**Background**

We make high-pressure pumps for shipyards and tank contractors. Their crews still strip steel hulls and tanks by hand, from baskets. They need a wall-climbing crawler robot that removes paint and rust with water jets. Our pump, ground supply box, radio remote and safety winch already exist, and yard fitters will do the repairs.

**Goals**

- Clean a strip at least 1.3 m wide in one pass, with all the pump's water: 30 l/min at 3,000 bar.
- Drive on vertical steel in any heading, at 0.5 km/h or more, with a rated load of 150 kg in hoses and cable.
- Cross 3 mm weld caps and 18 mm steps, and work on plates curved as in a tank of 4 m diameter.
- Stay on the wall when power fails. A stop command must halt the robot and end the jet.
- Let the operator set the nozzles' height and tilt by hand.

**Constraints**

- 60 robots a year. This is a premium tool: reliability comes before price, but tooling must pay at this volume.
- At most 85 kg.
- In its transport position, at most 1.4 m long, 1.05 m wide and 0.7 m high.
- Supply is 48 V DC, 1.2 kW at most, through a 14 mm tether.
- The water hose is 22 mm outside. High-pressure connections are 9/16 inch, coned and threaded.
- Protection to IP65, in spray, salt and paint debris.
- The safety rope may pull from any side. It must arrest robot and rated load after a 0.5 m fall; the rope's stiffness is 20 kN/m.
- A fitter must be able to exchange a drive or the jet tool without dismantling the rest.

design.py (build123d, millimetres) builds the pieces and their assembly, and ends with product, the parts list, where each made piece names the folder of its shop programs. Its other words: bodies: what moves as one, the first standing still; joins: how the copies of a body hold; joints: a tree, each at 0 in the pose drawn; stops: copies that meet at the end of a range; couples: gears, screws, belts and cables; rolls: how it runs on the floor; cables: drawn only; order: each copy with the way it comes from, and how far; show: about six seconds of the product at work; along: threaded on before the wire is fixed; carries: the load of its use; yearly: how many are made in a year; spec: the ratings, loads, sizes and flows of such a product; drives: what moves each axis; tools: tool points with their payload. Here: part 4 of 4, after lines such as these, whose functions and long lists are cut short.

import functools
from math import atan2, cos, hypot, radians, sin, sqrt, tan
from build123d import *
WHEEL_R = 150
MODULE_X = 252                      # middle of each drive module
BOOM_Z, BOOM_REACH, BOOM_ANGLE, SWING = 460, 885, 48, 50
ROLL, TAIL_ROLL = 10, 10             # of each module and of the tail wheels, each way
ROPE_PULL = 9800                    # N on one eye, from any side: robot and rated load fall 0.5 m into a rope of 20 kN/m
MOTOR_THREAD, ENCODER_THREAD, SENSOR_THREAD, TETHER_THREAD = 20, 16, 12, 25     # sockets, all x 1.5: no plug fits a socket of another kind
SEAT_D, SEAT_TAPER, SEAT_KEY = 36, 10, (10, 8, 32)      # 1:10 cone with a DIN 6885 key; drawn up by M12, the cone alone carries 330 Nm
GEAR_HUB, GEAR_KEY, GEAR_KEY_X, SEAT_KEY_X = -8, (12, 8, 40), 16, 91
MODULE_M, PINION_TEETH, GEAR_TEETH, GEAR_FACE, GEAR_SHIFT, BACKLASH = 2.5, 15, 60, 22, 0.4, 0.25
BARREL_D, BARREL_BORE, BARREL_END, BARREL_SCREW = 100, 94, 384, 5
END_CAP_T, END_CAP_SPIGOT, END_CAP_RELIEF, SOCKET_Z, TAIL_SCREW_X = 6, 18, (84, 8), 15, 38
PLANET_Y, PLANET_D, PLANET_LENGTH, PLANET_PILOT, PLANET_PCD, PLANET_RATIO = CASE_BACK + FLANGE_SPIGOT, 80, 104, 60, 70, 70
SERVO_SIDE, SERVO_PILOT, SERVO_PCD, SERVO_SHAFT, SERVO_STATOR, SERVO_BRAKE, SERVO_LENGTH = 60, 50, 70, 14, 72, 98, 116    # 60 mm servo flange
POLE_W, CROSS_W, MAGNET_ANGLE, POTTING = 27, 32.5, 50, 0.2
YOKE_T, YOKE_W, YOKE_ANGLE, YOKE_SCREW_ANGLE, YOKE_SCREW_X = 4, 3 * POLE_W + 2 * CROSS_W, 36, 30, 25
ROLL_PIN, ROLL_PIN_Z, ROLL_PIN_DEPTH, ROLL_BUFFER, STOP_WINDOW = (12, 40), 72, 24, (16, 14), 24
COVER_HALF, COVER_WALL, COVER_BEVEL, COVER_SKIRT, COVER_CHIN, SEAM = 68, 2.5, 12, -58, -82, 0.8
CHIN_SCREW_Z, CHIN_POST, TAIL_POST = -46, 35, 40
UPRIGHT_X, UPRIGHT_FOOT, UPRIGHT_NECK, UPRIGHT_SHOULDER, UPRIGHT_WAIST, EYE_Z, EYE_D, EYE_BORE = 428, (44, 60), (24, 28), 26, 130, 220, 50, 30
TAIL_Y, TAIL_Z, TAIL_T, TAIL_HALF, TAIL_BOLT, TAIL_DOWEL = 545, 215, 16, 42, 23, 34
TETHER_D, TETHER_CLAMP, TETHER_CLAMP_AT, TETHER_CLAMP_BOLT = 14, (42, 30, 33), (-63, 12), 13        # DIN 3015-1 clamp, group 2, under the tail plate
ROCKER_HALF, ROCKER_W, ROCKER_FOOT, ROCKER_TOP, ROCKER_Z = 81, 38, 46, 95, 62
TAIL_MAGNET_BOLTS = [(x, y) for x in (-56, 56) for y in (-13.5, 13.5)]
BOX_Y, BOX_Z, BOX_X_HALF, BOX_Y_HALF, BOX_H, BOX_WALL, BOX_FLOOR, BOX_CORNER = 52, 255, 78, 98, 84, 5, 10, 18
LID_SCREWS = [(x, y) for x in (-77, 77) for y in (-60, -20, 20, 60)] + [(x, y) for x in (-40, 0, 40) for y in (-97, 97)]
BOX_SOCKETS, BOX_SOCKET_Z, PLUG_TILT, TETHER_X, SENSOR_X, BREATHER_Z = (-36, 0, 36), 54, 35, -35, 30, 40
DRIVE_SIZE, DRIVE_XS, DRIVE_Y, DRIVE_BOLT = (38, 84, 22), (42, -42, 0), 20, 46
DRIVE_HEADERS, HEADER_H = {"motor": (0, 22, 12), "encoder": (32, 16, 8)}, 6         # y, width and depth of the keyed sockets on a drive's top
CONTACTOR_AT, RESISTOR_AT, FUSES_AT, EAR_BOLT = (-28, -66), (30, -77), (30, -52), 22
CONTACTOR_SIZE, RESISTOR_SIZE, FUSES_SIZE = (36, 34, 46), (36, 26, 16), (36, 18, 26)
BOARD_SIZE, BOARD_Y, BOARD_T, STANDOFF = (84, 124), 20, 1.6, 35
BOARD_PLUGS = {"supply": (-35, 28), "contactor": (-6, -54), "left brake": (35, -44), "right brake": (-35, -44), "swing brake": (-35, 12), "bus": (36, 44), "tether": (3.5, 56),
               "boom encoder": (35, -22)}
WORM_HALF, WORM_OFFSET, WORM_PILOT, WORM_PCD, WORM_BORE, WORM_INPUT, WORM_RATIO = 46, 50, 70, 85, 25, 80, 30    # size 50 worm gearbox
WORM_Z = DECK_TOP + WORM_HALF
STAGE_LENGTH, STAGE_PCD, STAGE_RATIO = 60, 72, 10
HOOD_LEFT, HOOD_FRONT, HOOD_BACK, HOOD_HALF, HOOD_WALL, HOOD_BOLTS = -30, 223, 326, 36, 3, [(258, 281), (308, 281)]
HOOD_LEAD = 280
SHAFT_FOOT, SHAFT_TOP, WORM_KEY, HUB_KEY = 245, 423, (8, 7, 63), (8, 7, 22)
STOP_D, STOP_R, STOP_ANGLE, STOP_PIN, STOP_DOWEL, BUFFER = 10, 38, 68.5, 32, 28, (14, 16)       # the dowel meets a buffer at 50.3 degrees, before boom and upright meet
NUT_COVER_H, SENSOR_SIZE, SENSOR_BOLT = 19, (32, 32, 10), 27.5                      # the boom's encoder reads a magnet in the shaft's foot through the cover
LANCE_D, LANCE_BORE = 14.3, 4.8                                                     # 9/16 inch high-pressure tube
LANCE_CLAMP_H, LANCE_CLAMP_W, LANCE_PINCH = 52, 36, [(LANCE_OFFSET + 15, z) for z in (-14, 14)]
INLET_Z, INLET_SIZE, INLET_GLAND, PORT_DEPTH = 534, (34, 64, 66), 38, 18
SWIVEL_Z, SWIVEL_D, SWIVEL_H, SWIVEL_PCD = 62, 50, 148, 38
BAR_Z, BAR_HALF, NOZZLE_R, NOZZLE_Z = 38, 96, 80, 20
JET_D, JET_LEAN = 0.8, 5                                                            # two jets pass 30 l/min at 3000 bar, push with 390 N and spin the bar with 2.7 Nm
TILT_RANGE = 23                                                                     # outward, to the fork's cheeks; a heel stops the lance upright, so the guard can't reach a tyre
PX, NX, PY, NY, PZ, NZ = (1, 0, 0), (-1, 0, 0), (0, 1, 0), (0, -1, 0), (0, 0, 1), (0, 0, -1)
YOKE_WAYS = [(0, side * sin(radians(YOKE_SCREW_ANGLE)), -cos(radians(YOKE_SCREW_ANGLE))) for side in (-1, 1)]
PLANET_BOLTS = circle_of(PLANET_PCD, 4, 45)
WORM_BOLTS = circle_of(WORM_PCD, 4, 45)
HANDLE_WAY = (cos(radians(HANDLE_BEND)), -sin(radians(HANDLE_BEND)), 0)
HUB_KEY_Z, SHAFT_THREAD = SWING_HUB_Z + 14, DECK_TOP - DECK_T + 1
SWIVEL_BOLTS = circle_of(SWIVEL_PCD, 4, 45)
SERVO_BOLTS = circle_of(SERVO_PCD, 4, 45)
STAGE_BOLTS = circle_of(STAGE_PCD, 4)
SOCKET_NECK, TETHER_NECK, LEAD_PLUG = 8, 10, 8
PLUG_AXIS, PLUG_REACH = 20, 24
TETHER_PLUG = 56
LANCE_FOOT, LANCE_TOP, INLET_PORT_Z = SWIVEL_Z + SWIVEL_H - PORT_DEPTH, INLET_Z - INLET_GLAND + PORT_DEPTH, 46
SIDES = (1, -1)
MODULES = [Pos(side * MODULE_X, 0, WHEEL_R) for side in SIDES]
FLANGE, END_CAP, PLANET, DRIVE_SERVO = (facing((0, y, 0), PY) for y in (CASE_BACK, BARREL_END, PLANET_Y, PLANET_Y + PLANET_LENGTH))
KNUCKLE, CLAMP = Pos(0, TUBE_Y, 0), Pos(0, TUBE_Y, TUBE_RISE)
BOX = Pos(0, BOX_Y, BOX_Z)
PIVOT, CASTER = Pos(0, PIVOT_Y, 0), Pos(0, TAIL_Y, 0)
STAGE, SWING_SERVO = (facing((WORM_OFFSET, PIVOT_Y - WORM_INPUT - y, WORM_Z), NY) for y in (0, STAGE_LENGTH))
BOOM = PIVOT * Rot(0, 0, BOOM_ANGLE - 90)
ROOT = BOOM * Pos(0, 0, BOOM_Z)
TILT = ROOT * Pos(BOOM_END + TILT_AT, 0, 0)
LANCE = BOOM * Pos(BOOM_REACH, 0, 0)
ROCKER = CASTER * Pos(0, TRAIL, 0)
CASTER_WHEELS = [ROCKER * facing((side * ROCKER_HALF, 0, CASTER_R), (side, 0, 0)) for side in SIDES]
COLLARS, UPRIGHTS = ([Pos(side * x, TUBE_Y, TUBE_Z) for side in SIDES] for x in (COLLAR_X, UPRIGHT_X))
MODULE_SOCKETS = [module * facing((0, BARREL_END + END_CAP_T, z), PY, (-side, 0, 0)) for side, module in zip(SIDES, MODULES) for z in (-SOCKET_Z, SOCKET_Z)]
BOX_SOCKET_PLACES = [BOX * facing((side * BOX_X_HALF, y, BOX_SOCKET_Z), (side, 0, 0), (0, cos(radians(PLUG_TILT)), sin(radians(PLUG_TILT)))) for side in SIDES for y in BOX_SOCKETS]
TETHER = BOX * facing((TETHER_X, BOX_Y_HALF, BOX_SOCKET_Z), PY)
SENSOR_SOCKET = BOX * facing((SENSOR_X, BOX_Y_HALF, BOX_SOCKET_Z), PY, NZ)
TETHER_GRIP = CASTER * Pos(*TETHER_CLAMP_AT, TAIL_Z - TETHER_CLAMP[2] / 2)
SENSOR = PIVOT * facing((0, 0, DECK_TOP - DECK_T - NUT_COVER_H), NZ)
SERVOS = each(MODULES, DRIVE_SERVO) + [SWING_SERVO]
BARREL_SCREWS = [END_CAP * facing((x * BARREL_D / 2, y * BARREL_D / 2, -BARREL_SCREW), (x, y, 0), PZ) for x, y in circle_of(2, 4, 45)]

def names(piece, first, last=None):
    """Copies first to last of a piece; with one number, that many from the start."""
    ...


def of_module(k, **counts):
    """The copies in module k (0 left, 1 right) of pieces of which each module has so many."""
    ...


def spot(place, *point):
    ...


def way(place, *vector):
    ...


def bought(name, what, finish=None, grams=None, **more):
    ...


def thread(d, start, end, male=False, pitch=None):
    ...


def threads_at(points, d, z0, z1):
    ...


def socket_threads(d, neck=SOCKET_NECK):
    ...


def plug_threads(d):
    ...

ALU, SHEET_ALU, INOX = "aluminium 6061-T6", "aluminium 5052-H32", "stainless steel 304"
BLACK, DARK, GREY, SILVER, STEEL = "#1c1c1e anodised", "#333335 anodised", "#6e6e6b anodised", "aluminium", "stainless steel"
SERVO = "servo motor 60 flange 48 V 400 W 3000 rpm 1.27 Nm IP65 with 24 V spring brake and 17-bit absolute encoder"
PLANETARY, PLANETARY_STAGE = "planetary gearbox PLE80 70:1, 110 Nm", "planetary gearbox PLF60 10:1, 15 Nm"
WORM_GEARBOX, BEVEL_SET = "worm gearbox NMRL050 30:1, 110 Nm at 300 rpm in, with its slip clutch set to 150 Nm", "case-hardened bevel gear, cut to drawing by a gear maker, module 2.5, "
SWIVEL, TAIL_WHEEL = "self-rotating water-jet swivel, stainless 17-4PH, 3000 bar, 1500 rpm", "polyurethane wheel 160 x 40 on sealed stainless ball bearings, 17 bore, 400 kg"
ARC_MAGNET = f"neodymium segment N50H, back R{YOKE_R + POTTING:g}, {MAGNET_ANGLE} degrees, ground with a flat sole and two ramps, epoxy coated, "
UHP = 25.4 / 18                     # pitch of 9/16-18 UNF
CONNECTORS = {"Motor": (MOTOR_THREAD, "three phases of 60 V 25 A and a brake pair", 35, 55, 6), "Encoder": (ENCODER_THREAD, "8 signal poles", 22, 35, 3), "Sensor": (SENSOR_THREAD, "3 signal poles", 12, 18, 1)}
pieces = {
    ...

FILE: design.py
    **bought("Needle bearing outer", "needle roller bearing NA4907 35 x 55 x 20", STEEL, 110), **bought("Needle bearing inner", "needle roller bearing NA4907 35 x 55 x 20", STEEL, 62),
    **bought("Pinion bearing outer", "ball bearing 61907-2RS 35 x 55 x 10", STEEL, 52), **bought("Pinion bearing inner", "ball bearing 61907-2RS 35 x 55 x 10", STEEL, 28),
    **bought("Caster bearing outer", "tapered roller bearing 32004 20 x 42 x 15", STEEL, 35), **bought("Caster bearing inner", "tapered roller bearing 32004 20 x 42 x 15", STEEL, 63),
    **bought("Caster seal", "double-lip shaft seal 28 x 42 x 7", "black rubber", 8, material="rubber NBR"), **bought("Caster cap", "end cap seal 48 x 7", "black rubber", 12, material="rubber NBR"),
    **bought("Top bearing cup", "tapered roller bearing 32006 30 x 55 x 17", STEEL, 60), **bought("Top bearing cone", "tapered roller bearing 32006 30 x 55 x 17", STEEL, 110),
    **bought("Foot bearing cup", "tapered roller bearing 32005 25 x 47 x 15", STEEL, 40), **bought("Foot bearing cone", "tapered roller bearing 32005 25 x 47 x 15", STEEL, 75),
    **bought("Axle shim", "shim ring DIN 988 55 x 68 x 0.5", "steel", material="spring steel"), **bought("Pinion shim", "shim ring DIN 988 45 x 55 x 0.5", "steel", material="spring steel"),
    **bought("Axle seal", "double-lip shaft seal 38 x 62 x 7", "black rubber", 20, material="rubber NBR"), **bought("Swing seal", "double-lip shaft seal 45 x 55 x 7", "black rubber", 10, material="rubber NBR"),
    **bought("Bevel wheel", BEVEL_SET + "60 teeth", "steel", 1800, material="case-hardening steel 16MnCr5"), **bought("Bevel pinion", BEVEL_SET + "15 teeth", "steel", 505, material="case-hardening steel 16MnCr5"),
    **{name: {"bought": f"parallel key DIN 6885 A {w} x {h} x {length}", "finish": "steel", "material": "steel C45"}
       for name, (w, h, length) in {"Gear key": GEAR_KEY, "Wheel key": SEAT_KEY, "Worm key": WORM_KEY, "Hub key": HUB_KEY}.items()},
    **bought("Planetary case", PLANETARY, "blackened steel", 1700, threads=threads_at(PLANET_BOLTS, 6, 0, 13) + threads_at(SERVO_BOLTS, 5, PLANET_LENGTH, PLANET_LENGTH - 11.5)),
    **bought("Planetary output", PLANETARY, "steel", 700), **bought("Planetary input", PLANETARY, "steel", 200),
    **bought("Stage case", PLANETARY_STAGE, DARK, 650, threads=threads_at(SERVO_BOLTS, 5, STAGE_LENGTH, STAGE_LENGTH - 11.5)),
    **bought("Stage output", PLANETARY_STAGE, "steel", 170), **bought("Stage input", PLANETARY_STAGE, "steel", 130),
    **bought("Servo stator", SERVO, BLACK, 850), **bought("Servo rotor", SERVO, "steel", 380), **bought("Servo brake", SERVO, DARK, 330), **bought("Servo encoder", SERVO, "black plastic", 60),
    **bought("Worm case", WORM_GEARBOX, "#0c7f80 paint", 2100, material="aluminium A380",
             threads=[t for side in SIDES for t in threads_at(WORM_BOLTS, 8, side * WORM_HALF, side * (WORM_HALF - 15))]
             + [thread(5, (WORM_OFFSET + x, -WORM_INPUT, z), (WORM_OFFSET + x, 10 - WORM_INPUT, z)) for x, z in STAGE_BOLTS]),
    **bought("Worm wheel", WORM_GEARBOX, "bronze", 1000), **bought("Worm", WORM_GEARBOX, "steel", 400),
    **bought("Pole magnet", ARC_MAGNET + f"{POLE_W} wide, magnetised toward or from the wall", "black paint", 895),
    **bought("Cross magnet", ARC_MAGNET + f"{CROSS_W} wide, magnetised along the axle", "black paint", 1080),
    **bought("Tail magnet", "neodymium Halbach block N50H 160 x 84 x 40 with ramped face, steel back, welded stainless can, 3700 N at 6 mm", STEEL, 3820, threads=threads_at(TAIL_MAGNET_BOLTS, 5, 0, -8.5)),
    **bought("Tail wheel", TAIL_WHEEL, "#303030 plastic", 700), **bought("Tail wheel race", TAIL_WHEEL, STEEL, 70),
    **bought("Spindle washer", "hardened washer DIN 6340 8.4 x 23 x 4", "steel", material="steel C45"), **bought("Tail wheel washer", "washer ISO 7093 8.4 x 24 x 2", STEEL, material=INOX),
    **{f"{kind} socket": {"bought": f"keyed panel socket M{d}, IP68, {poles}", "finish": "nickel", "grams": grams, "threads": socket_threads(d)} for kind, (d, poles, grams, *_) in CONNECTORS.items()},
    **{f"{kind} plug": {"bought": f"keyed angled plug M{d} with coupling nut and a body that turns to any side, IP68, {poles}", "finish": "nickel", "grams": grams, "threads": plug_threads(d)}
       for kind, (d, poles, _, grams, _) in CONNECTORS.items()},
    **{f"{kind} lead plug": {"bought": f"keyed latching plug, {poles}", "finish": "black plastic", "grams": grams} for kind, (_, poles, *_, grams) in CONNECTORS.items()},
    **bought("Tether lead plug", "keyed latching plug, two poles of 60 V 40 A and 8 signal poles", "black plastic", 10),
    **bought("Tether socket", "keyed tether inlet socket M25, IP68, two poles of 60 V 40 A and 8 signal poles", "nickel", 60, threads=socket_threads(TETHER_THREAD, TETHER_NECK)),
    **bought("Tether plug", "keyed straight plug M25 with coupling nut and cable grip, IP68, two poles of 60 V 40 A and 8 signal poles", "nickel", 110, threads=plug_threads(TETHER_THREAD)),
    **bought("Socket nut", "locknut M25 x 1.5", "nickel", 9, threads=[thread(TETHER_THREAD, (0, 0, 0), (0, 0, 3.5), pitch=1.5)]),
    **bought("Tether clamp", "half of a ribbed cable clamp DIN 3015-1, group 2, for 14 mm", "black plastic", 14, material="PA6"),
    **bought("Breather", "membrane vent M12 x 1.5, IP68", "black plastic", 3, threads=[thread(SENSOR_THREAD, (0, 0, 0), (0, 0, -6), True, 1.5)]),
    **bought("Boom encoder", "touchless absolute Hall angle encoder, 14 bit, 3.3 V, IP68, for a gap of 2 to 6 mm", "black plastic", 30),
    **bought("Marker magnet", "position marker for the angle encoder, in a stainless screw M6 x 8", STEEL, 4, threads=[thread(6, (0, 0, 0), (0, 0, -8), True)]),
    **bought("Stop buffer", "polyurethane sleeve 10 x 14 x 16, 95 Shore A", "black rubber", 2, material="TPU"),
    **bought("Hose bush", "slit rubber clamp insert 34 for a hose of 22", "black rubber", 18, material="rubber EPDM"),
    **bought("Servo drive", "servo drive 48 V, 10 A a phase, 20 A peak, with supply current limit, CANopen, safe torque off", BLACK, 120),
    **bought("Contactor", "two-pole contactor 48 V DC 63 A with mirror contact, 24 V coil", "black plastic", 170),
    **bought("Fuse block", "fuse block with three blade fuses 58 V 15 A and a return bar", "black plastic", 40),
    **bought("Braking resistor", "thick-film braking resistor 10 ohm 250 W on its base plate, with chopper", SILVER, 50),
    **{name: {"bought": f"hexagon standoff M{d} x {height}, male and female", "material": INOX, "finish": STEEL,
              "threads": [thread(d, (0, 0, 0), (0, 0, -d - 2), True), thread(d, (0, 0, height), (0, 0, height - 2 * d - 2))]}
       for name, d, height in (("Standoff", 3, STANDOFF), ("Chin post", 5, CHIN_POST), ("Tail post", 5, TAIL_POST))},
    **bought("Hood insert", "INSERT M4x6"), **bought("Lip insert", "INSERT M3x4"),
    **{name: {"bought": f"hardened dowel ISO 8734 {d} m6 x {length}", "material": "stainless steel 420", "finish": STEEL}
       for name, d, length in (("Stop pin", STOP_D, STOP_PIN), ("Stop dowel", STOP_D, STOP_DOWEL), ("Roll pin", *ROLL_PIN))},
    **bought("Shaft nut", "self-locking shaft nut KM5 M25 x 1.5", "steel", 25, threads=[thread(25, (0, 0, 0), (0, 0, 7), pitch=1.5)]),
    **bought("Wing screw", "long wing screw M6 x 25", STEEL, 30, material=INOX, threads=[thread(6, (0, 0, 0), (0, 0, -25), True)]),
    **bought("Deck knob", "lobed knob screw M8 x 25, stainless stud", "black plastic", 35, threads=[thread(8, (0, 0, 0), (0, 0, -25), True)]),
    **bought("Boom tube", "carbon-fibre tube 45 x 39 x 830", "#808083 paint", 510, material="carbon fibre"),
    **bought("Lance", "high-pressure lance 9/16 inch, stainless 316, 4100 bar, coned and threaded", "#6e6e6b paint", 360,
             threads=[thread(LANCE_D, (0, 0, z0), (0, 0, z1), True, UHP) for z0, z1 in ((PORT_DEPTH, 0), (LANCE_TOP - LANCE_FOOT - PORT_DEPTH, LANCE_TOP - LANCE_FOOT))]),
    **bought("Inlet block", "high-pressure elbow block 9/16 inch, stainless 17-4PH, 3000 bar", "#838381 paint", 1250, threads=[thread(LANCE_D, (0, 0, -INLET_GLAND), (0, 0, PORT_DEPTH - INLET_GLAND), pitch=UHP)]),
    **bought("Swivel body", SWIVEL, "#838381 paint", 1150, threads=threads_at(SWIVEL_BOLTS, 5, 0, 9.5) + [thread(LANCE_D, (0, 0, SWIVEL_H), (0, 0, SWIVEL_H - PORT_DEPTH), pitch=UHP)]),
    **bought("Swivel shaft", SWIVEL, STEEL, 380, threads=[thread(LANCE_D, (0, 0, BAR_Z + 12 - SWIVEL_Z), (0, 0, BAR_Z + 2 - SWIVEL_Z), True, UHP)]),
    **bought("Spray bar", "two-nozzle spray bar, stainless 17-4PH, 3000 bar", STEEL, 720,
             threads=[thread(LANCE_D, (0, 0, 12), (0, 0, 2), pitch=UHP)] + threads_at([(0, -NOZZLE_R), (0, NOZZLE_R)], 10, -10, -4)),
    **bought("Nozzle", f"sapphire water-jet nozzle M10, {JET_D} mm, 3000 bar", STEEL, 20, threads=[thread(10, (0, 0, 0), (0, 0, 6), True)]),
}
pieces["Swing shaft"]["threads"] = [thread(25, (0, 0, SHAFT_THREAD), (0, 0, SHAFT_FOOT), True, 1.5)]

HANDS = ("left", "right")
bodies = {"frame": ["Side plate-1"]}
joints, couples, drives, stops, joins, module_steps = [], [], [], [], [], []


def step(copies, source=None, travel=None):
    return {"put": [copies] if isinstance(copies, str) else copies, **({"from": list(source), "travel": travel} if source else {})}


def group(name, steps, source, travel):
    """Steps that build a sub-assembly aside, and the one that puts it in."""
    return [{"group": name, "steps": steps}, step("@" + name, source, travel)]


def rings(bearing, k):
    return [f"{bearing} bearing {race}-{k}" for race in ("outer", "inner")]


def plug_in(copy, out, away, travel):
    """A plug is brought along beside its socket, then pushed on."""
    return {"put": [copy], "path": [[8 * v for v in out], [travel * v for v in away]]}


def servo(k):
    return [f"Servo {part}-{k}" for part in ("stator", "rotor", "brake", "encoder")]


for k, (hand, side, module) in enumerate(zip(HANDS, SIDES, MODULES)):
    n, pair = k + 1, (2 * k + 1, 2 * k + 2)
    bodies[f"{hand} module"] = of_module(
        k, Gear_case=1, Bearing_cap=2, Cap_screw=12, Cap_O_ring=2, Axle_bearing_outer=2, Axle_shim=2, Axle_seal=2, Needle_bearing_outer=1, Pinion_bearing_outer=1, Pinion_shim=2, Motor_flange=1, Flange_O_ring=2, Flange_screw=4,
        Planetary_case=1, Planetary_screw=4, Servo_stator=1, Servo_brake=1, Servo_encoder=1, Servo_screw=4, Motor_barrel=1, End_cap=1, Barrel_O_ring=1, Barrel_screw=4,
        Motor_socket=1, Motor_plug=1, Motor_lead_plug=1, Encoder_socket=1, Encoder_plug=1, Encoder_lead_plug=1,
        Yoke=1, Nose_bar=2, Pole_magnet=3, Cross_magnet=2, Skid=1, Yoke_screw=4, Skid_screw=6, Magnet_cheek=2, Cheek_screw=8, Saddle=1, Thrust_collar=1, Thrust_screw=1, Circlip=1, Front_cover=1, Rear_cover=1,
        Crest_screw=4, Chin_post=1, Chin_screw=1, Tail_post=2, Tail_screw=2)
    bodies[f"{hand} wheels"] = of_module(k, Axle=1, Axle_bearing_inner=2, Bevel_wheel=1, Gear_key=1, Wheel_key=2, Wheel=2, Tyre=2, Hub_cap=2, Hub_screw=2)
    bodies[f"{hand} pinion"] = of_module(k, Bevel_pinion=1, Needle_bearing_inner=1, Pinion_spacer=1, Pinion_bearing_inner=1, Planetary_output=1)
    bodies[f"{hand} rotor"] = of_module(k, Servo_rotor=1, Planetary_input=1)
    joints += [{"name": f"{hand} roll", "type": "hinge", "on": "frame", "moves": f"{hand} module", "at": spot(module * KNUCKLE), "axis": PY, "range": [-ROLL, ROLL],
                "holds_by": "load"},       # the wall's curve or an obstacle rolls it
               {"name": f"{hand} drive", "type": "hinge", "on": f"{hand} module", "moves": f"{hand} wheels", "at": spot(module), "axis": PX},
               {"name": f"{hand} pinion", "type": "hinge", "on": f"{hand} module", "moves": f"{hand} pinion", "at": spot(module * FLANGE), "axis": PY},
               {"name": f"{hand} rotor", "type": "hinge", "on": f"{hand} module", "moves": f"{hand} rotor", "at": spot(module * DRIVE_SERVO), "axis": PY}]
    stops += [{"joint": f"{hand} roll", "at": angle, "between": [f"Saddle-{n}", f"Roll buffer-{n}"]} for angle in (-ROLL, ROLL)]
    couples += [{"follows": f"{hand} pinion", "drive": f"{hand} drive", "ratio": -GEAR_TEETH / PINION_TEETH, "between": [f"Bevel pinion-{n}", f"Bevel wheel-{n}"]},
                {"follows": f"{hand} rotor", "drive": f"{hand} pinion", "ratio": PLANET_RATIO, "between": [f"Planetary input-{n}", f"Planetary output-{n}"], "unit": True}]
    # 1.27 Nm x 280 at 70 % gives 250 Nm; 3000 rpm gives 64 degrees a second, 0.6 km/h; on its 10 A from the bus the drive gives the peak up to 28 degrees a second
    drives += [{"joint": f"{hand} drive", "by": [f"Servo stator-{n}", f"Servo rotor-{n}"], "rated": 250, "peak": 500, "speed": 64, "brake": True}]
    poles, crosses = of_module(k, Pole_magnet=3), of_module(k, Cross_magnet=2)
    magnets = [poles[0], crosses[0], poles[1], crosses[1], poles[2]]
    joins += [[f"Gear key-{n}", f"Axle-{n}", "press"], *([magnet, f"Yoke-{n}", "glue"] for magnet in magnets),
              *([f"Roll pin-{n}", f"{piece}-{n}", "press"] for piece in ("Knuckle", "Roll buffer")), [f"Circlip-{n}", f"Motor barrel-{n}", "snap"],
              *([f"{bearing} bearing inner-{n}", f"Bevel pinion-{n}", "press"] for bearing in ("Needle", "Pinion"))]
    for j in pair:
        joins += [[f"Tyre-{j}", f"Wheel-{j}", "overmould"], [f"Axle bearing inner-{j}", f"Axle-{n}", "press"], [f"Axle seal-{j}", f"Bearing cap-{j}", "press"],
                  [f"Wheel key-{j}", f"Axle-{n}", "press"], [f"Hinge bush-{j}", f"Knuckle-{n}", "press"]]

    def cap_steps(j, out, inward):
        return [*group(f"cap {j}", [step(f"Bearing cap-{j}"), step(f"Axle shim-{j}", inward, 25), step(f"Cap O-ring-{j}", inward, 12)], out, 90), step(names("Cap screw", 6 * j - 5, 6 * j), out, 30)]

    def cheek_steps(j, out):
        return [step(f"Magnet cheek-{j}", out, 15), step(names("Cheek screw", 4 * j - 3, 4 * j), out, 15)]

    cartridge = [step(f"Motor flange-{n}"), *group(f"{hand} pinion", [step(f"Bevel pinion-{n}"), step(rings("Needle", n), PY, 60), step(f"Pinion spacer-{n}", PY, 40)], NY, 50),
                 step(f"Pinion shim-{pair[0]}", PY, 25), step(rings("Pinion", n), PY, 25), step(f"Pinion shim-{pair[1]}", PY, 15),
                 step(of_module(k, Planetary_case=1, Planetary_output=1, Planetary_input=1), PY, 70), step(of_module(k, Planetary_screw=4), NY, 50),
                 step(servo(n), PY, 40), step(of_module(k, Servo_screw=4), PY, 115), step(f"Flange O-ring-{pair[1]}", PY, 240), step(f"Flange O-ring-{pair[0]}", NY, 75)]
    knuckle = [step(f"Knuckle-{n}"), step(f"Hinge bush-{pair[0]}", NY, 25), step(f"Hinge bush-{pair[1]}", PY, 25), step(f"Roll pin-{n}", NY, 30), step(f"Roll buffer-{n}", NY, 20)]
    end_cap = [step(f"End cap-{n}"), step(f"Barrel O-ring-{n}", NY, 12), step(of_module(k, Motor_socket=1, Encoder_socket=1), PY, 15), step(of_module(k, Motor_lead_plug=1, Encoder_lead_plug=1), NY, 25)]
    module_steps += group(f"{hand} module", [
        step(f"Gear case-{n}"), *cap_steps(pair[1], NX, PX),
        *group(f"{hand} axle", [step(f"Axle-{n}"), step(f"Gear key-{n}", NY, 15), step(f"Bevel wheel-{n}", PX, 125), *(step(rings("Axle", j), out, 75) for j, out in zip(pair, (PX, NX)))], PX, 170),
        *cap_steps(pair[0], PX, NX), *(step(f"Axle seal-{j}", out, 55) for j, out in zip(pair, (PX, NX))),
        *group(f"{hand} cartridge", cartridge, PY, 80), step(f"Motor barrel-{n}", PY, 260), step(f"Saddle-{n}", PY, 250), step(of_module(k, Flange_screw=4), PY, 50),
        *group(f"{hand} knuckle", knuckle, PY, 250), step(f"Thrust collar-{n}", PY, 145), step(f"Circlip-{n}", PY, 135), step(f"Thrust screw-{n}", NX, 15),
        *group(f"{hand} end cap", end_cap, PY, 30), *(step(copy, way(place, *PZ), 15) for copy, place in zip(of_module(k, Barrel_screw=4), BARREL_SCREWS)),
        step(f"Yoke-{n}", NZ, 30),
        *(s for j, out in zip(pair, YOKE_WAYS) for s in (step(f"Nose bar-{j}", out, 20), step(names("Yoke screw", 2 * j - 1, 2 * j), out, 55))),
        step(f"Skid-{n}", NZ, 60), *(step(names("Skid screw", 3 * j - 2, 3 * j), out, 15) for j, out in zip(pair, (NY, PY))),
        *cheek_steps(pair[1], NX), *(step(magnet, PX, YOKE_W + 5) for magnet in magnets), *cheek_steps(pair[0], PX), step(of_module(k, Wheel_key=2), NY, 15),
        *(s for j, out in zip(pair, (PX, NX)) for s in (*group(f"wheel {j}", [step(f"Wheel-{j}"), {"put": [f"Tyre-{j}"], "in_place": "poured"}], out, 50), step(f"Hub cap-{j}", out, 25), step(f"Hub screw-{j}", out, 45)))],
        (side, 0, 0), 350)
    module_steps += [step(f"Lock screw-{n}", PZ, 80), step(of_module(k, Pinch_screw=2), PZ, 55), step(of_module(k, Tail_post=2), PY, 15),
                     step(f"Chin post-{n}", NY, 15), step(f"Rear cover-{n}", PY, 240), step(of_module(k, Tail_screw=2), PY, 20), step(f"Front cover-{n}", (0, -0.7071, 0.7071), 260),
                     step(of_module(k, Crest_screw=4), PZ, 45), step(f"Chin screw-{n}", NY, 20),
                     # the cables are threaded through the cover's window, and plugged in from under the cover, then at the box
                     *(plug_in(f"{kind} plug-{n}", PY, NZ, 100) for kind in ("Encoder", "Motor")), *(plug_in(f"{kind} plug-{3 + k}", (side, 0, 0), PZ, 50) for kind in ("Encoder", "Motor")),
                     step(f"Upright-{n}", (side, 0, 0), 55), step(of_module(k, Upright_bolt=2), NZ, 90), step(f"Tube plug-{n}", (side, 0, 0), 20)]

bodies.update({
    "boom": ["Swing shaft-1", "Worm wheel-1", "Worm key-1", "Hub key-1", "Top bearing cone-1", "Foot bearing cone-1", "Shaft nut-1", "Swing hub-1", "End washer-1", "End screw-1", "Stop dowel-1",
             "Marker magnet-1", *names("Hose bush", 2),
             *names("Tool dowel", 2), "Boom saddle-1", "Boom cap-1", *names("Tool screw", 4), *names("Root screw", 2), "Lower jaw-1", "Upper jaw-1", *names("Jaw screw", 2), "Jaw bolt-1", "Wing screw-1",
             "Boom tube-1", "Root plug-1", "Tip fork-1", "Tilt screw-1", "Tilt nut-1"],
    "worm": ["Worm-1", "Stage output-1"], "swing rotor": ["Servo rotor-3", "Stage input-1"],
    "lance clamp": ["Lance clamp-1", *names("Lance screw", 2)],
    "lance": ["Lance-1", "Inlet block-1", "Swivel body-1", "Guard bridge-1", *names("Bridge screw", 4), "Guard ring-1", *names("Ring screw", 4)],
    "jet rotor": ["Swivel shaft-1", "Spray bar-1", *names("Nozzle", 2)],
    "caster": ["Caster fork-1", "Caster spindle-1", *names("Caster bearing inner", 2), "Caster spacer-1", "Spindle washer-1", "Spindle screw-1", "Fork screw-1", "Rocker pin-1"],
    "tail rocker": ["Tail rocker-1", *names("Rocker bush", 2), "Caster axle-1", *names("Tail wheel race", 2), *names("Tail wheel washer", 2), *names("Tail wheel screw", 2), "Tail magnet-1",
                    *names("Magnet screw", 4)],
    "left tail wheel": ["Tail wheel-1"], "right tail wheel": ["Tail wheel-2"]})
ALONG, ACROSS, BACK, OVER = (way(BOOM, *v) for v in (PX, PY, NX, NY))
LANCE_RANGE = [BOOM_Z + LANCE_CLAMP_H / 2 - INLET_Z + INLET_GLAND, BOOM_Z - LANCE_CLAMP_H / 2 - SWIVEL_Z - SWIVEL_H]
joints += [
    {"name": "boom swing", "type": "hinge", "on": "frame", "moves": "boom", "at": spot(ROOT), "axis": PZ, "range": [-SWING - BOOM_ANGLE, SWING - BOOM_ANGLE]},
    {"name": "worm", "type": "hinge", "on": "frame", "moves": "worm", "at": spot(STAGE), "axis": PY},
    {"name": "swing rotor", "type": "hinge", "on": "frame", "moves": "swing rotor", "at": spot(SWING_SERVO), "axis": PY},
    {"name": "lance tilt", "type": "hinge", "on": "boom", "moves": "lance clamp", "at": spot(TILT), "axis": ACROSS, "range": [-TILT_RANGE, 0],
     "after": {"lance height": 60}, "holds_by": ["Tip fork-1", "Lance clamp-1"]},
    {"name": "lance height", "type": "slide", "on": "lance clamp", "moves": "lance", "at": spot(LANCE, 0, 0, BOOM_Z), "axis": PZ, "range": LANCE_RANGE, "holds_by": ["Lance clamp-1", "Lance-1"]},
    {"name": "jet rotor", "type": "hinge", "on": "lance", "moves": "jet rotor", "at": spot(LANCE, 0, 0, SWIVEL_Z), "axis": PZ},
    {"name": "caster swivel", "type": "hinge", "on": "frame", "moves": "caster", "at": spot(CASTER, 0, 0, TAIL_Z), "axis": PZ},
    {"name": "tail roll", "type": "hinge", "on": "caster", "moves": "tail rocker", "at": spot(ROCKER, 0, 0, ROCKER_Z), "axis": PY, "range": [-TAIL_ROLL, TAIL_ROLL], "holds_by": "load"},
    *({"name": f"{hand} tail wheel", "type": "hinge", "on": "tail rocker", "moves": f"{hand} tail wheel", "at": spot(place), "axis": PX} for hand, place in zip(HANDS, CASTER_WHEELS))]
stops += [{"joint": "lance height", "at": end, "between": [copy, "Lance clamp-1"]} for end, copy in zip(LANCE_RANGE, ("Inlet block-1", "Swivel body-1"))]
stops += [{"joint": "tail roll", "at": angle, "between": ["Tail rocker-1", "Caster fork-1"]} for angle in (-TAIL_ROLL, TAIL_ROLL)]
stops += [{"joint": "lance tilt", "at": 0, "between": ["Lance clamp-1", "Tip fork-1"]}]
couples += [{"follows": "worm", "drive": "boom swing", "ratio": WORM_RATIO, "between": ["Worm-1", "Worm wheel-1"], "unit": True},
            {"follows": "swing rotor", "drive": "worm", "ratio": STAGE_RATIO, "between": ["Stage input-1", "Stage output-1"], "unit": True}]
# 300:1; the worm gearbox, not the motor, sets the rating, and its clutch the peak. Tool and hose ask 65 Nm on a wall, a ramp of 0.4 s another 15
drives += [{"joint": "boom swing", "by": ["Servo stator-3", "Servo rotor-3"], "rated": 80, "peak": 150, "speed": 60, "brake": True}]
joins += [*([plug, tube, "press"] for piece, tube in (("Tube plug", "Cross tube-1"), ("Handle plug", "Handle bar-1")) for plug in names(piece, 2)),
          *([copy, "Cross tube-1", "clamp"] for piece in ("Collar", "Knuckle") for copy in names(piece, 2)), *([bush, "Tail rocker-1", "press"] for bush in names("Rocker bush", 2)),
          *([copy, "Caster housing-1", "press"] for copy in (*names("Caster bearing outer", 2), "Caster seal-1")), ["Caster cap-1", "Tail plate-1", "press"],
          *([pin, "Tail plate-1", "press"] for pin in names("Tail dowel", 4)),
          *([f"{kind} insert-{j}", "Motor hood-1", "press"] for kind in ("Hood", "Lip") for j in (1, 2)),       # melted in
          *([f"Stop pin-{j}", copy, "press"] for j in (1, 2) for copy in ("Turret-1", f"Stop buffer-{j}")),
          ["Swing hub-1", "Swing shaft-1", "press"], *([bush, "Upper jaw-1", "clamp"] for bush in names("Hose bush", 2)),
          *([pin, "Swing hub-1", "press"] for pin in ("Stop dowel-1", *names("Tool dowel", 2))), *([pin, "Deck-1", "press"] for pin in names("Deck dowel", 4)),
          ["Top bearing cup-1", "Turret-1", "press"], ["Swing seal-1", "Turret-1", "press"], ["Foot bearing cup-1", "Deck-1", "press"], ["Top bearing cone-1", "Swing shaft-1", "press"],
          ["Worm key-1", "Swing shaft-1", "press"], ["Hub key-1", "Swing shaft-1", "press"],
          ["Root plug-1", "Boom tube-1", "glue"], ["Tip fork-1", "Boom tube-1", "glue"], ["Boom cap-1", "Boom tube-1", "clamp"]]

swing_steps = [
    step("Deck-1"), step(names("Deck dowel", 2), PX, 15), step(names("Deck dowel", 3, 4), NX, 15), step("Foot bearing cup-1", NZ, 20), step(["Worm case-1", "Worm wheel-1", "Worm-1"], PZ, 20),
    *group("turret", [step("Turret-1"), step("Top bearing cup-1", PZ, 30), step(names("Stop pin", 2), PZ, 30), step(names("Stop buffer", 2), PZ, 20)], PZ, 15), step(names("Turret screw", 4), PZ, 50),
    *group("swing shaft", [step("Swing shaft-1"), step("Worm key-1", ALONG, 15), step("Top bearing cone-1", PZ, 50), step("Hub key-1", ALONG, 15)], PZ, 175), step("Swing seal-1", PZ, 35),
    # the hub goes on while the shaft's bare foot stands on an anvil, so no force passes through the bearings
    *group("swing hub", [step("Swing hub-1"), step("Stop dowel-1", NZ, 15), step(names("Tool dowel", 2), PZ, 15)], PZ, 35), step("End washer-1", PZ, 15), step("End screw-1", PZ, 35),
    step("Foot bearing cone-1", NZ, 35), step("Shaft nut-1", NZ, 20), step("Marker magnet-1", NZ, 15), step("Nut cover-1", NZ, 25), step(names("Deck screw", 4), NZ, 50),
    step("Boom encoder-1", NZ, 10), step(names("Sensor screw", 2), NZ, 15),
    step(["Stage case-1", "Stage output-1", "Stage input-1"], NY, 40), step(names("Stage screw", 4), NY, 60), step(servo(3), NY, 40), step(names("Servo screw", 9, 12), NY, 115)]
rocker_steps = [
    step("Tail rocker-1"), step("Rocker bush-1", PY, 20), step("Rocker bush-2", NY, 20), step("Caster axle-1", PX, 210), step("Tail magnet-1", NZ, 25), step(names("Magnet screw", 4), PZ, 65),
    *(s for j, out in ((1, PX), (2, NX)) for s in (step([f"Tail wheel-{j}", f"Tail wheel race-{j}"], out, 50), step(f"Tail wheel washer-{j}", out, 10), step(f"Tail wheel screw-{j}", out, 25)))]
caster_steps = [
    step("Caster housing-1"), *(step(race, NZ, 25) for race in rings("Caster", 1)), step("Caster seal-1", NZ, 15), step("Caster spacer-1", PZ, 80), *(step(race, PZ, 20) for race in rings("Caster", 2)),
    step("Tail plate-1", PZ, 20), step(names("Caster screw", 4), NZ, 90), step(names("Tail dowel", 2), PX, 15), step(names("Tail dowel", 3, 4), NX, 15),
    *group("caster fork", [step("Caster fork-1"), step("Caster spindle-1", PZ, 35), step("Fork screw-1", NZ, 60), *group("tail rocker", rocker_steps, NZ, 55), step("Rocker pin-1", PY, 65)], NZ, 105),
    step("Spindle washer-1", PZ, 25), step("Spindle screw-1", PZ, 35), step("Caster cap-1", PZ, 15)]
box_steps = [
    step("Control box-1"), step([*names("Servo drive", 3), "Contactor-1", "Braking resistor-1", "Fuse block-1"], PZ, 85), step(names("Unit screw", 12), PZ, 85), step(names("Standoff", 4), PZ, 85),
    step(["Motor socket-3", "Encoder socket-3", "Encoder socket-5"], PX, 20), step(["Motor socket-4", "Encoder socket-4", "Motor socket-5"], NX, 20), step(["Tether socket-1", "Sensor socket-1"], PY, 20),
    plug_in("Socket nut-1", NY, PZ, 50), step("Breather-1", NY, 15),
    *(plug_in(f"{kind} lead plug-{j}", inward, PZ, 45) for kind, ways in (("Motor", (NX, PX, PX)), ("Encoder", (NX, PX, NX))) for j, inward in enumerate(ways, 3)),
    step("Controller board-1", PZ, 50), step(names("Board screw", 4), PZ, 50),          # the drives' leads are plugged in before the board covers them
    plug_in("Tether lead plug-1", NY, PZ, 45), plug_in("Sensor lead plug-1", NY, PZ, 45),
    step("Box gasket-1", PZ, 10), step("Box lid-1", PZ, 10), step(names("Lid screw", len(LID_SCREWS)), PZ, 20)]
tool_steps = [
    step("Lance-1"), step("Lance clamp-1", NZ, 310), step(names("Lance screw", 2), ACROSS, 45), step("Inlet block-1", PZ, 25),
    *group("jet head", [step(["Swivel body-1", "Swivel shaft-1"]), step("Guard bridge-1", NZ, 30), step(names("Bridge screw", 4), NZ, 25), step("Spray bar-1", NZ, 20), step(names("Nozzle", 2), NZ, 15),
                        step("Guard ring-1", NZ, 30), step(names("Ring screw", 2), BACK, 20), step(names("Ring screw", 3, 4), ALONG, 20)], NZ, 25)]


def plate_steps(k, out, inward):
    return [*group(f"{HANDS[k]} plate", [step(f"Side plate-{k + 1}"), step(f"Handle stay-{k + 1}", inward, 15), step(of_module(k, Stay_screw=2), out, 30)], out, 30),
            step([*names("Frame screw", 4 * k + 1, 4 * k + 2), f"Deck knob-{k + 1}"], out, 35)]


def collar_steps(k, out, inward):
    """The collar is closed on the tube before it is screwed to the plate, whose holes leave it room."""
    screws = of_module(k, Collar_screw=4)                   # the lower two are brought in from below, the upper two from above
    return [step(f"Collar-{k + 1}", out, 360), step(f"Collar bolt-{k + 1}", PZ, 90), step(f"Clamp screw-{k + 1}", PZ, 60),
            *({"put": screws[j::2], "path": [[35 * v for v in inward], [0, 0, lift]]} for j, lift in enumerate((-80, 80))), step(f"Tube sleeve-{k + 1}", out, 330)]


order = [
    *swing_steps, *plate_steps(0, PX, NX),
    *group("caster", caster_steps, NX, 190), step(names("Frame screw", 3, 4), PX, 35), *group("control box", box_steps, NY, 120), step(names("Box screw", 3), PX, 25),
    *plate_steps(1, NX, PX), step(names("Frame screw", 7, 8) + names("Box screw", 4, 6), NX, 35),
    step("Cross tube-1", PX, 600), *collar_steps(0, PX, NX), *collar_steps(1, NX, PX),
    # the tether comes with its plug on: that goes up between cross tube and deck, and the cable is laid into its clamp from below
    {"put": ["Tether plug-1"], "path": [[0, 100, 0], [0, 0, -130]]}, plug_in("Sensor plug-1", PY, PZ, 60), step("Tether clamp-1", NZ, 20), step("Tether clamp-2", NZ, 18), step(names("Tether screw", 2), NZ, 50),
    *group("hood", [step("Motor hood-1"), step(names("Hood insert", 2), PX, 10), step(names("Lip insert", 2), PZ, 10)], PZ, 100), step(names("Hood screw", 2), PX, 20),
    step("Stage hood-1", PZ, 75), step(names("Lip screw", 2), PZ, 15),
    *group("handle", [step("Handle bar-1"), *(step(f"Handle plug-{k + 1}", (side * HANDLE_WAY[0], HANDLE_WAY[1], 0), 20) for k, side in enumerate(SIDES))], PY, 70), step(names("Handle screw", 2), PY, 45),
    step("Encoder plug-5", PX, 15), step("Motor plug-5", NX, 15), *module_steps,
    step("Boom saddle-1", PZ, 15), *group("boom", [step("Boom tube-1"), step("Root plug-1", BACK, 90), step("Tip fork-1", ALONG, 70)], PZ, 40),
    step("Boom cap-1", PZ, 35), step(names("Root screw", 2), PZ, 55), step(names("Tool screw", 4), PZ, 90), step("Lower jaw-1", PZ, 15), step(names("Jaw screw", 2), PZ, 40),
    step(names("Hose bush", 2), PZ, 25), step("Upper jaw-1", PZ, 25), step(["Jaw bolt-1", "Wing screw-1"], PZ, 35),
    *group("tool", tool_steps, ALONG, 45), step("Tilt screw-1", ACROSS, 65), step("Tilt nut-1", OVER, 25)]


def cable(d, *through, finish="black rubber"):
    """Points (body, place, direction) along a cable."""
    return {"d": d, "finish": finish, "through": [[body, list(point), list(heading)] for body, point, heading in through]}

def lead(d, colour, *through):
    """A lead inside the control box, in the box's own coordinates."""
    return cable(d, *(("frame", spot(BOX, *point), heading) for point, heading in through), finish=colour + " plastic")


def plug_end(body, place, sense=1):
    return body, spot(place, PLUG_REACH, 0, PLUG_AXIS), way(place, sense, 0, 0)


def board_plug(name):
    return BOARD_PLUGS[name][0], BOARD_Y + BOARD_PLUGS[name][1], BOX_FLOOR + STANDOFF + BOARD_T


def coil(d, colour, body, module, *stations):
    """A lead wound round a drive motor's axis, through stations (radius, degrees from below, y)."""
    points = [Vector(spot(module, r * sin(radians(angle)), y, -r * cos(radians(angle)))) for r, angle, y in stations]
    headings = [(points[min(i + 1, len(points) - 1)] - points[max(i - 1, 0)]).normalized() for i in range(len(points))]
    return cable(d, *((body, point, [round(v, 3) for v in heading]) for point, heading in zip(points, headings)), finish=colour + " plastic")


#   48 V, 25 A from the ground box (220 V, 1.2 kW, isolated; its electronic breaker trips at 25 A), by the tether to Tether socket-1. Tether clamp-1 and -2 take the tether's pull.
#   48 V motor bus: tether socket (40 A) > 4 mm2 > Contactor-1 (63 A) > Fuse block-1 (15 A a drive) > 2.5 mm2 > Servo drive-1 (left), -2 (right), -3 (swing); Braking resistor-1 hangs on drive 1.
#   The drives limit what they draw to 10, 10 and 3.5 A: with the board's 0.8 A that is 24.3 A. Their 20 A peak is phase current, at under half speed.
#   24 V, 2 A, and 5 V and 3.3 V, 0.3 A: converters on Controller board-1, fed from the tether socket by two leads of 1.25 mm2, through the board's 2 A fuse.
# Servo stator-1, -2, -3 (10 A, 20 A peak; 1.5 mm2 a phase throughout): three single leads from their drive > M20 socket > 8 mm cable > M20 socket > the motor's own 6 mm lead.
# Servo brake-1, -2, -3 (24 V, 0.3 A): a switch on the board > a pair in the same cable > the motor's brake lead.
# Servo encoder-1, -2, -3 (5 V): their drive > M16 socket > 6 mm cable > M16 socket > the encoder's own 3 mm lead.
#   In each barrel the two leads lie in a coil, long enough to be plugged into the end cap while it is held 100 away. The swing motor's moulded-in cables end in their plugs at the box.
# Boom encoder-1 (3.3 V, absolute): M12 socket > board. The inertial sensor is on the board; CAN links board, drives and tether.
# The stop button has two channels in the tether; each feeds only a relay coil of 8 mA on the board. Either relay drops the brakes and the jet's enable at once, and Zener clamps close the brakes in 20 ms.
#   The drives hold the robot meanwhile: two more relays cut their safe torque off and the contactor 0.3 s later (stop category 1).
#   The processor reads both channels and the contactor's mirror contact, and switches off if they disagree. The jet's enable holds the pump's dump valve shut: a stop, a fall or a cut tether dumps the pressure.
# Red and black leads are single poles, orange ones of 2.5 mm single phases; each other lead holds all the cores of its plug. The tether's screen earths the frame at its socket.
SOCKET_BACK, SENSOR_BACK, TETHER_BACK = (wall - neck - LEAD_PLUG for wall, neck in ((BOX_X_HALF, SOCKET_NECK), (BOX_Y_HALF, SOCKET_NECK), (BOX_Y_HALF, TETHER_NECK)))
DRIVE_FRONT, DRIVE_BACK, HEADER_Z = DRIVE_Y - DRIVE_SIZE[1] / 2 - 1, DRIVE_Y + DRIVE_SIZE[1] / 2 + 1, BOX_FLOOR + DRIVE_SIZE[2] + HEADER_H / 2
CONTACTOR_TOP, FUSES_LEFT, FUSES_BACK = BOX_FLOOR + CONTACTOR_SIZE[2], FUSES_AT[0] - FUSES_SIZE[0] / 2, FUSES_AT[1] + FUSES_SIZE[1] / 2
PHASES, POLES = (-3, 0, 3), ((0, "red"), (1, "black"))
cables = []
for k, (hand, side, module) in enumerate(zip(HANDS, SIDES, MODULES)):
    body, outward = f"{hand} module", (side, 0, 0)
    for j, (d, x, z) in enumerate(((8, 138, 356), (6, 122, 343))):
        socket_z = WHEEL_R + (-SOCKET_Z, SOCKET_Z)[j]
        cables += [cable(d, plug_end("frame", BOX_SOCKET_PLACES[3 * k + j]), ("frame", (side * (x - 18 + 8 * j), 105 + 15 * j, z), (side * 0.3, 1, 0)), ("frame", (side * x, 215, z - 16), (0, 1, -0.5)),
                         ("frame", (side * (x - 22), 325 + 14 * j, 235 + 12 * j), (-side * 0.15, 0.7, -1)),
                         (body, (side * (MODULE_X - COVER_HALF - 12), BARREL_END + END_CAP_T + PLUG_AXIS, socket_z), outward), plug_end(body, MODULE_SOCKETS[2 * k + j], -1))]
    cables += [coil(6, "orange", body, module, (18, 26, 378), (23, 65, 376), (27, 110, 371), (31, 155, 364), (37, 200, 355), (39, 245, 347), (39, 290, 339), (39, 335, 331), (39, 380, 322), (37, 420, 312), (30, 450, 300)),
               coil(3, "green", body, module, (17, 200, 378), (22, 245, 375), (27, 290, 369), (30, 335, 362), (31, 380, 357), (31, 425, 355), (31, 470, 353), (31, 515, 351), (30, 560, 349), (27, 600, 348)),
               *(lead(2.5, "orange", ((side * SOCKET_BACK, BOX_SOCKETS[0] + 2, BOX_SOCKET_Z + shift), (-side, 0.5, -0.2)), ((side * (48 + shift), DRIVE_Y - 6, HEADER_Z), (0, 1, -0.3))) for shift in PHASES),
               lead(3, "green", ((side * SOCKET_BACK, BOX_SOCKETS[1], BOX_SOCKET_Z), (-side, 0.5, 0.2)), ((side * 52, 28, 58), (-side * 0.2, 1, 0)), ((side * 47, DRIVE_Y + 32, HEADER_Z + 3), (0, 0.4, -1))),
               lead(2, "blue", (board_plug(f"{hand} brake"), PZ), ((side * 50, -32, 68), outward), ((side * SOCKET_BACK, BOX_SOCKETS[0] - 4, BOX_SOCKET_Z + 2), outward))]
cables += [cable(2, (body, spot(place, -SERVO_SIDE / 2, 8, SERVO_STATOR - 12), way(place, *NX)), (body, spot(place, -SERVO_SIDE / 2 - 11, 8, SERVO_STATOR), way(place, *PZ)),
                 (body, spot(place, -SERVO_SIDE / 2, 8, SERVO_STATOR + 12), way(place, *PX))) for body, place in zip(("left module", "right module", "frame"), SERVOS)]
cables += [
    cable(6, plug_end("frame", BOX_SOCKET_PLACES[2]), ("frame", (90, 158, 336), (-0.6, 1, -0.1)), ("frame", (WORM_OFFSET, HOOD_FRONT - 6, WORM_Z), PY), ("frame", spot(SWING_SERVO, 0, 0, SERVO_LENGTH), PY)),
    cable(8, plug_end("frame", BOX_SOCKET_PLACES[5]), ("frame", (-92, 190, 334), (0.15, 1, -0.05)), ("frame", (HOOD_LEFT - 8, HOOD_LEAD, WORM_Z), PX), ("frame", (WORM_OFFSET - SERVO_SIDE / 2, HOOD_LEAD, WORM_Z), PX)),
    cable(TETHER_D, ("frame", spot(TETHER, 0, 0, TETHER_PLUG), PY), ("frame", (-50, 320, 260), (-0.15, 1, -0.7)), ("frame", spot(TETHER_GRIP, 0, -100, 0), PY),
          *(("frame", spot(TETHER_GRIP, 0, y, 0), PY) for y in (-TETHER_CLAMP[1] / 2, TETHER_CLAMP[1]))),
    cable(4, plug_end("frame", SENSOR_SOCKET), ("frame", (SENSOR_X, 205, 238), PY), ("frame", (0, 420, 232), PY), ("frame", spot(SENSOR, 0, SENSOR_SIZE[1] / 2, SENSOR_SIZE[2] / 2), PY)),
    *(lead(2.5, "orange", ((-SOCKET_BACK, BOX_SOCKETS[2] + shift, BOX_SOCKET_Z - 2), (1, 0, -0.8)), ((-40, BOX_SOCKETS[2] + shift, HEADER_Z + 2), PX), ((-11, DRIVE_Y + 2 + shift, HEADER_Z), (1, -0.4, 0))) for shift in PHASES),
    lead(3, "green", ((SOCKET_BACK, BOX_SOCKETS[2], BOX_SOCKET_Z), (-1, 0, -0.8)), ((40, BOX_SOCKETS[2], HEADER_Z + 2), NX), ((8, DRIVE_Y + 32, HEADER_Z), (-1, 0.4, 0))),
    lead(2, "blue", (board_plug("swing brake"), PZ), ((-50, 41, 66), NX), ((-SOCKET_BACK, BOX_SOCKETS[2] + 2, BOX_SOCKET_Z + 4), NX)),
    *(lead(5, colour, ((TETHER_X - 5 + 7 * i, TETHER_BACK, BOX_SOCKET_Z + 6), (-0.2, -1, 0.3)), ((8 * i - 56, 35, 77), NY), ((8 * i - 50, -40, 78), (0.3, -1, -0.1)),
           ((CONTACTOR_AT[0] - 10 + 8 * i, CONTACTOR_AT[1] - 6, CONTACTOR_TOP), NZ)) for i, colour in POLES),
    *(lead(2.4, colour, ((TETHER_X - 2 + 3 * i, TETHER_BACK, BOX_SOCKET_Z + 1), (0, -1, 0.5)), (Vector(board_plug("supply")) + (0, 2 - 4 * i, 0), (0, -0.3, -1))) for i, colour in POLES),
    lead(3, "grey", ((TETHER_X + 6, TETHER_BACK, BOX_SOCKET_Z), (0.5, -1, 0.5)), ((-16, 76, 62), PX), (board_plug("tether"), NZ)),
    lead(2, "grey", ((SENSOR_X, SENSOR_BACK, BOX_SOCKET_Z), (0, -1, 0.5)), ((28, 40, 70), NY), (board_plug("boom encoder"), NZ)),
    lead(2.5, "blue", (board_plug("contactor"), PZ), ((-12, -46, 70), NY), ((CONTACTOR_AT[0] + 10, CONTACTOR_AT[1] + 4, CONTACTOR_TOP), NZ)),
    *(lead(5, colour, ((CONTACTOR_AT[0] + CONTACTOR_SIZE[0] / 2, FUSES_AT[1] - 3, 30 - 8 * i), PX), ((FUSES_LEFT, FUSES_AT[1] - 3, 30 - 8 * i), PX)) for i, colour in POLES),
    *(lead(3, colour, ((36 + 6 * i, FUSES_BACK, 25), PY), ((36 + 6 * i, DRIVE_FRONT, 25), PY)) for i, colour in POLES),
    *(lead(3, colour, ((FUSES_LEFT, FUSES_BACK - 2, 23 - 4 * i), (-1, 0.5, 0)), ((3 - 6 * i, DRIVE_FRONT, 25), PY)) for i, colour in POLES),
    *(lead(3, colour, ((FUSES_LEFT, FUSES_BACK - 2, 33 - 4 * i), NX), ((-21, FUSES_BACK - 2, 33 - 4 * i), NX), ((-39 - 6 * i, DRIVE_FRONT, 25), PY)) for i, colour in POLES),
    lead(4, "white", ((RESISTOR_AT[0] + RESISTOR_SIZE[0] / 2, RESISTOR_AT[1] + 7, 22), (1, 0.8, 0)), ((58, -48, 24), PY), ((49, DRIVE_FRONT, 25), (-0.3, 1, 0))),
    lead(2.5, "grey", (board_plug("bus"), PZ), ((47, 72, 62), (1, 0.6, 0)), ((57, 78, 42), NZ), ((46, DRIVE_BACK, 25), (-0.3, -1, -0.4))),
    *(lead(2.5, "grey", ((side * 38, DRIVE_BACK, 25), (-side * 0.5, 1, 0)), ((side * 21, 71, 25), (-side, 0, 0)), ((side * 4, DRIVE_BACK, 25), (-side * 0.5, -1, 0))) for side in SIDES)]

product = {
    "name": "Magnetic wall-climbing crawler with water-jet boom",
    "yearly": 60,
    "pieces": pieces,
    "bodies": bodies,
    "joins": joins,
    "joints": joints,
    "stops": stops,
    "couples": couples,
    "drives": drives,
    "tools": [{"on": "Swivel body-1", "at": spot(LANCE, 0, 0, NOZZLE_Z), "payload_kg": 2}],    # the water hose, which hangs on the inlet block
    "rolls": {"along": NY, "wheels": [["left drive", "Tyre-1", "Tyre-2"], ["right drive", "Tyre-3", "Tyre-4"], ["left tail wheel", "Tail wheel-1"], ["right tail wheel", "Tail wheel-2"]]},
    "cables": cables,
    "order": order,
    "carries": [{"on": names("Side plate", 2), "newtons": 1470, "way": pull} for pull in (NZ, NY)],     # the rated load of 150 kg, on a deck and heading down a wall
    "show": [{"move": {"boom swing": -96, "jet rotor": 1440, "roll": 80}, "seconds": 2},
             {"move": {"boom swing": 0, "jet rotor": 2880, "roll": 160}, "seconds": 2},
             {"move": {"boom swing": -48, "jet rotor": 3960, "roll": 320, "lance height": 60}, "seconds": 1.5},
             {"move": {"roll": 480, "jet rotor": 4680, "lance tilt": -10}, "seconds": 1}],
    "spec": {"size": [None, None, 587], "grams": 85000, "volts": 48, "watts": 1200, "ip": 65,
             "loads": [{"on": "Swivel body-1", "newtons": 390, "way": PZ},
                       *({"on": "Upright-1", "newtons": ROPE_PULL, "way": pull, "at": spot(UPRIGHTS[0], 0, 0, EYE_Z)} for pull in (PY, PX)),
                       *({"joint": f"{hand} drive", "newton_metres": 250} for hand in HANDS)],
             "flows": [{"of": "water", "bar": 3000, "in": spot(LANCE, -INLET_SIZE[0] / 2 - 10, 0, INLET_Z + INLET_PORT_Z), "out": spot(LANCE, 0, NOZZLE_R, BAR_Z - 12), "bore": JET_D}]},
}
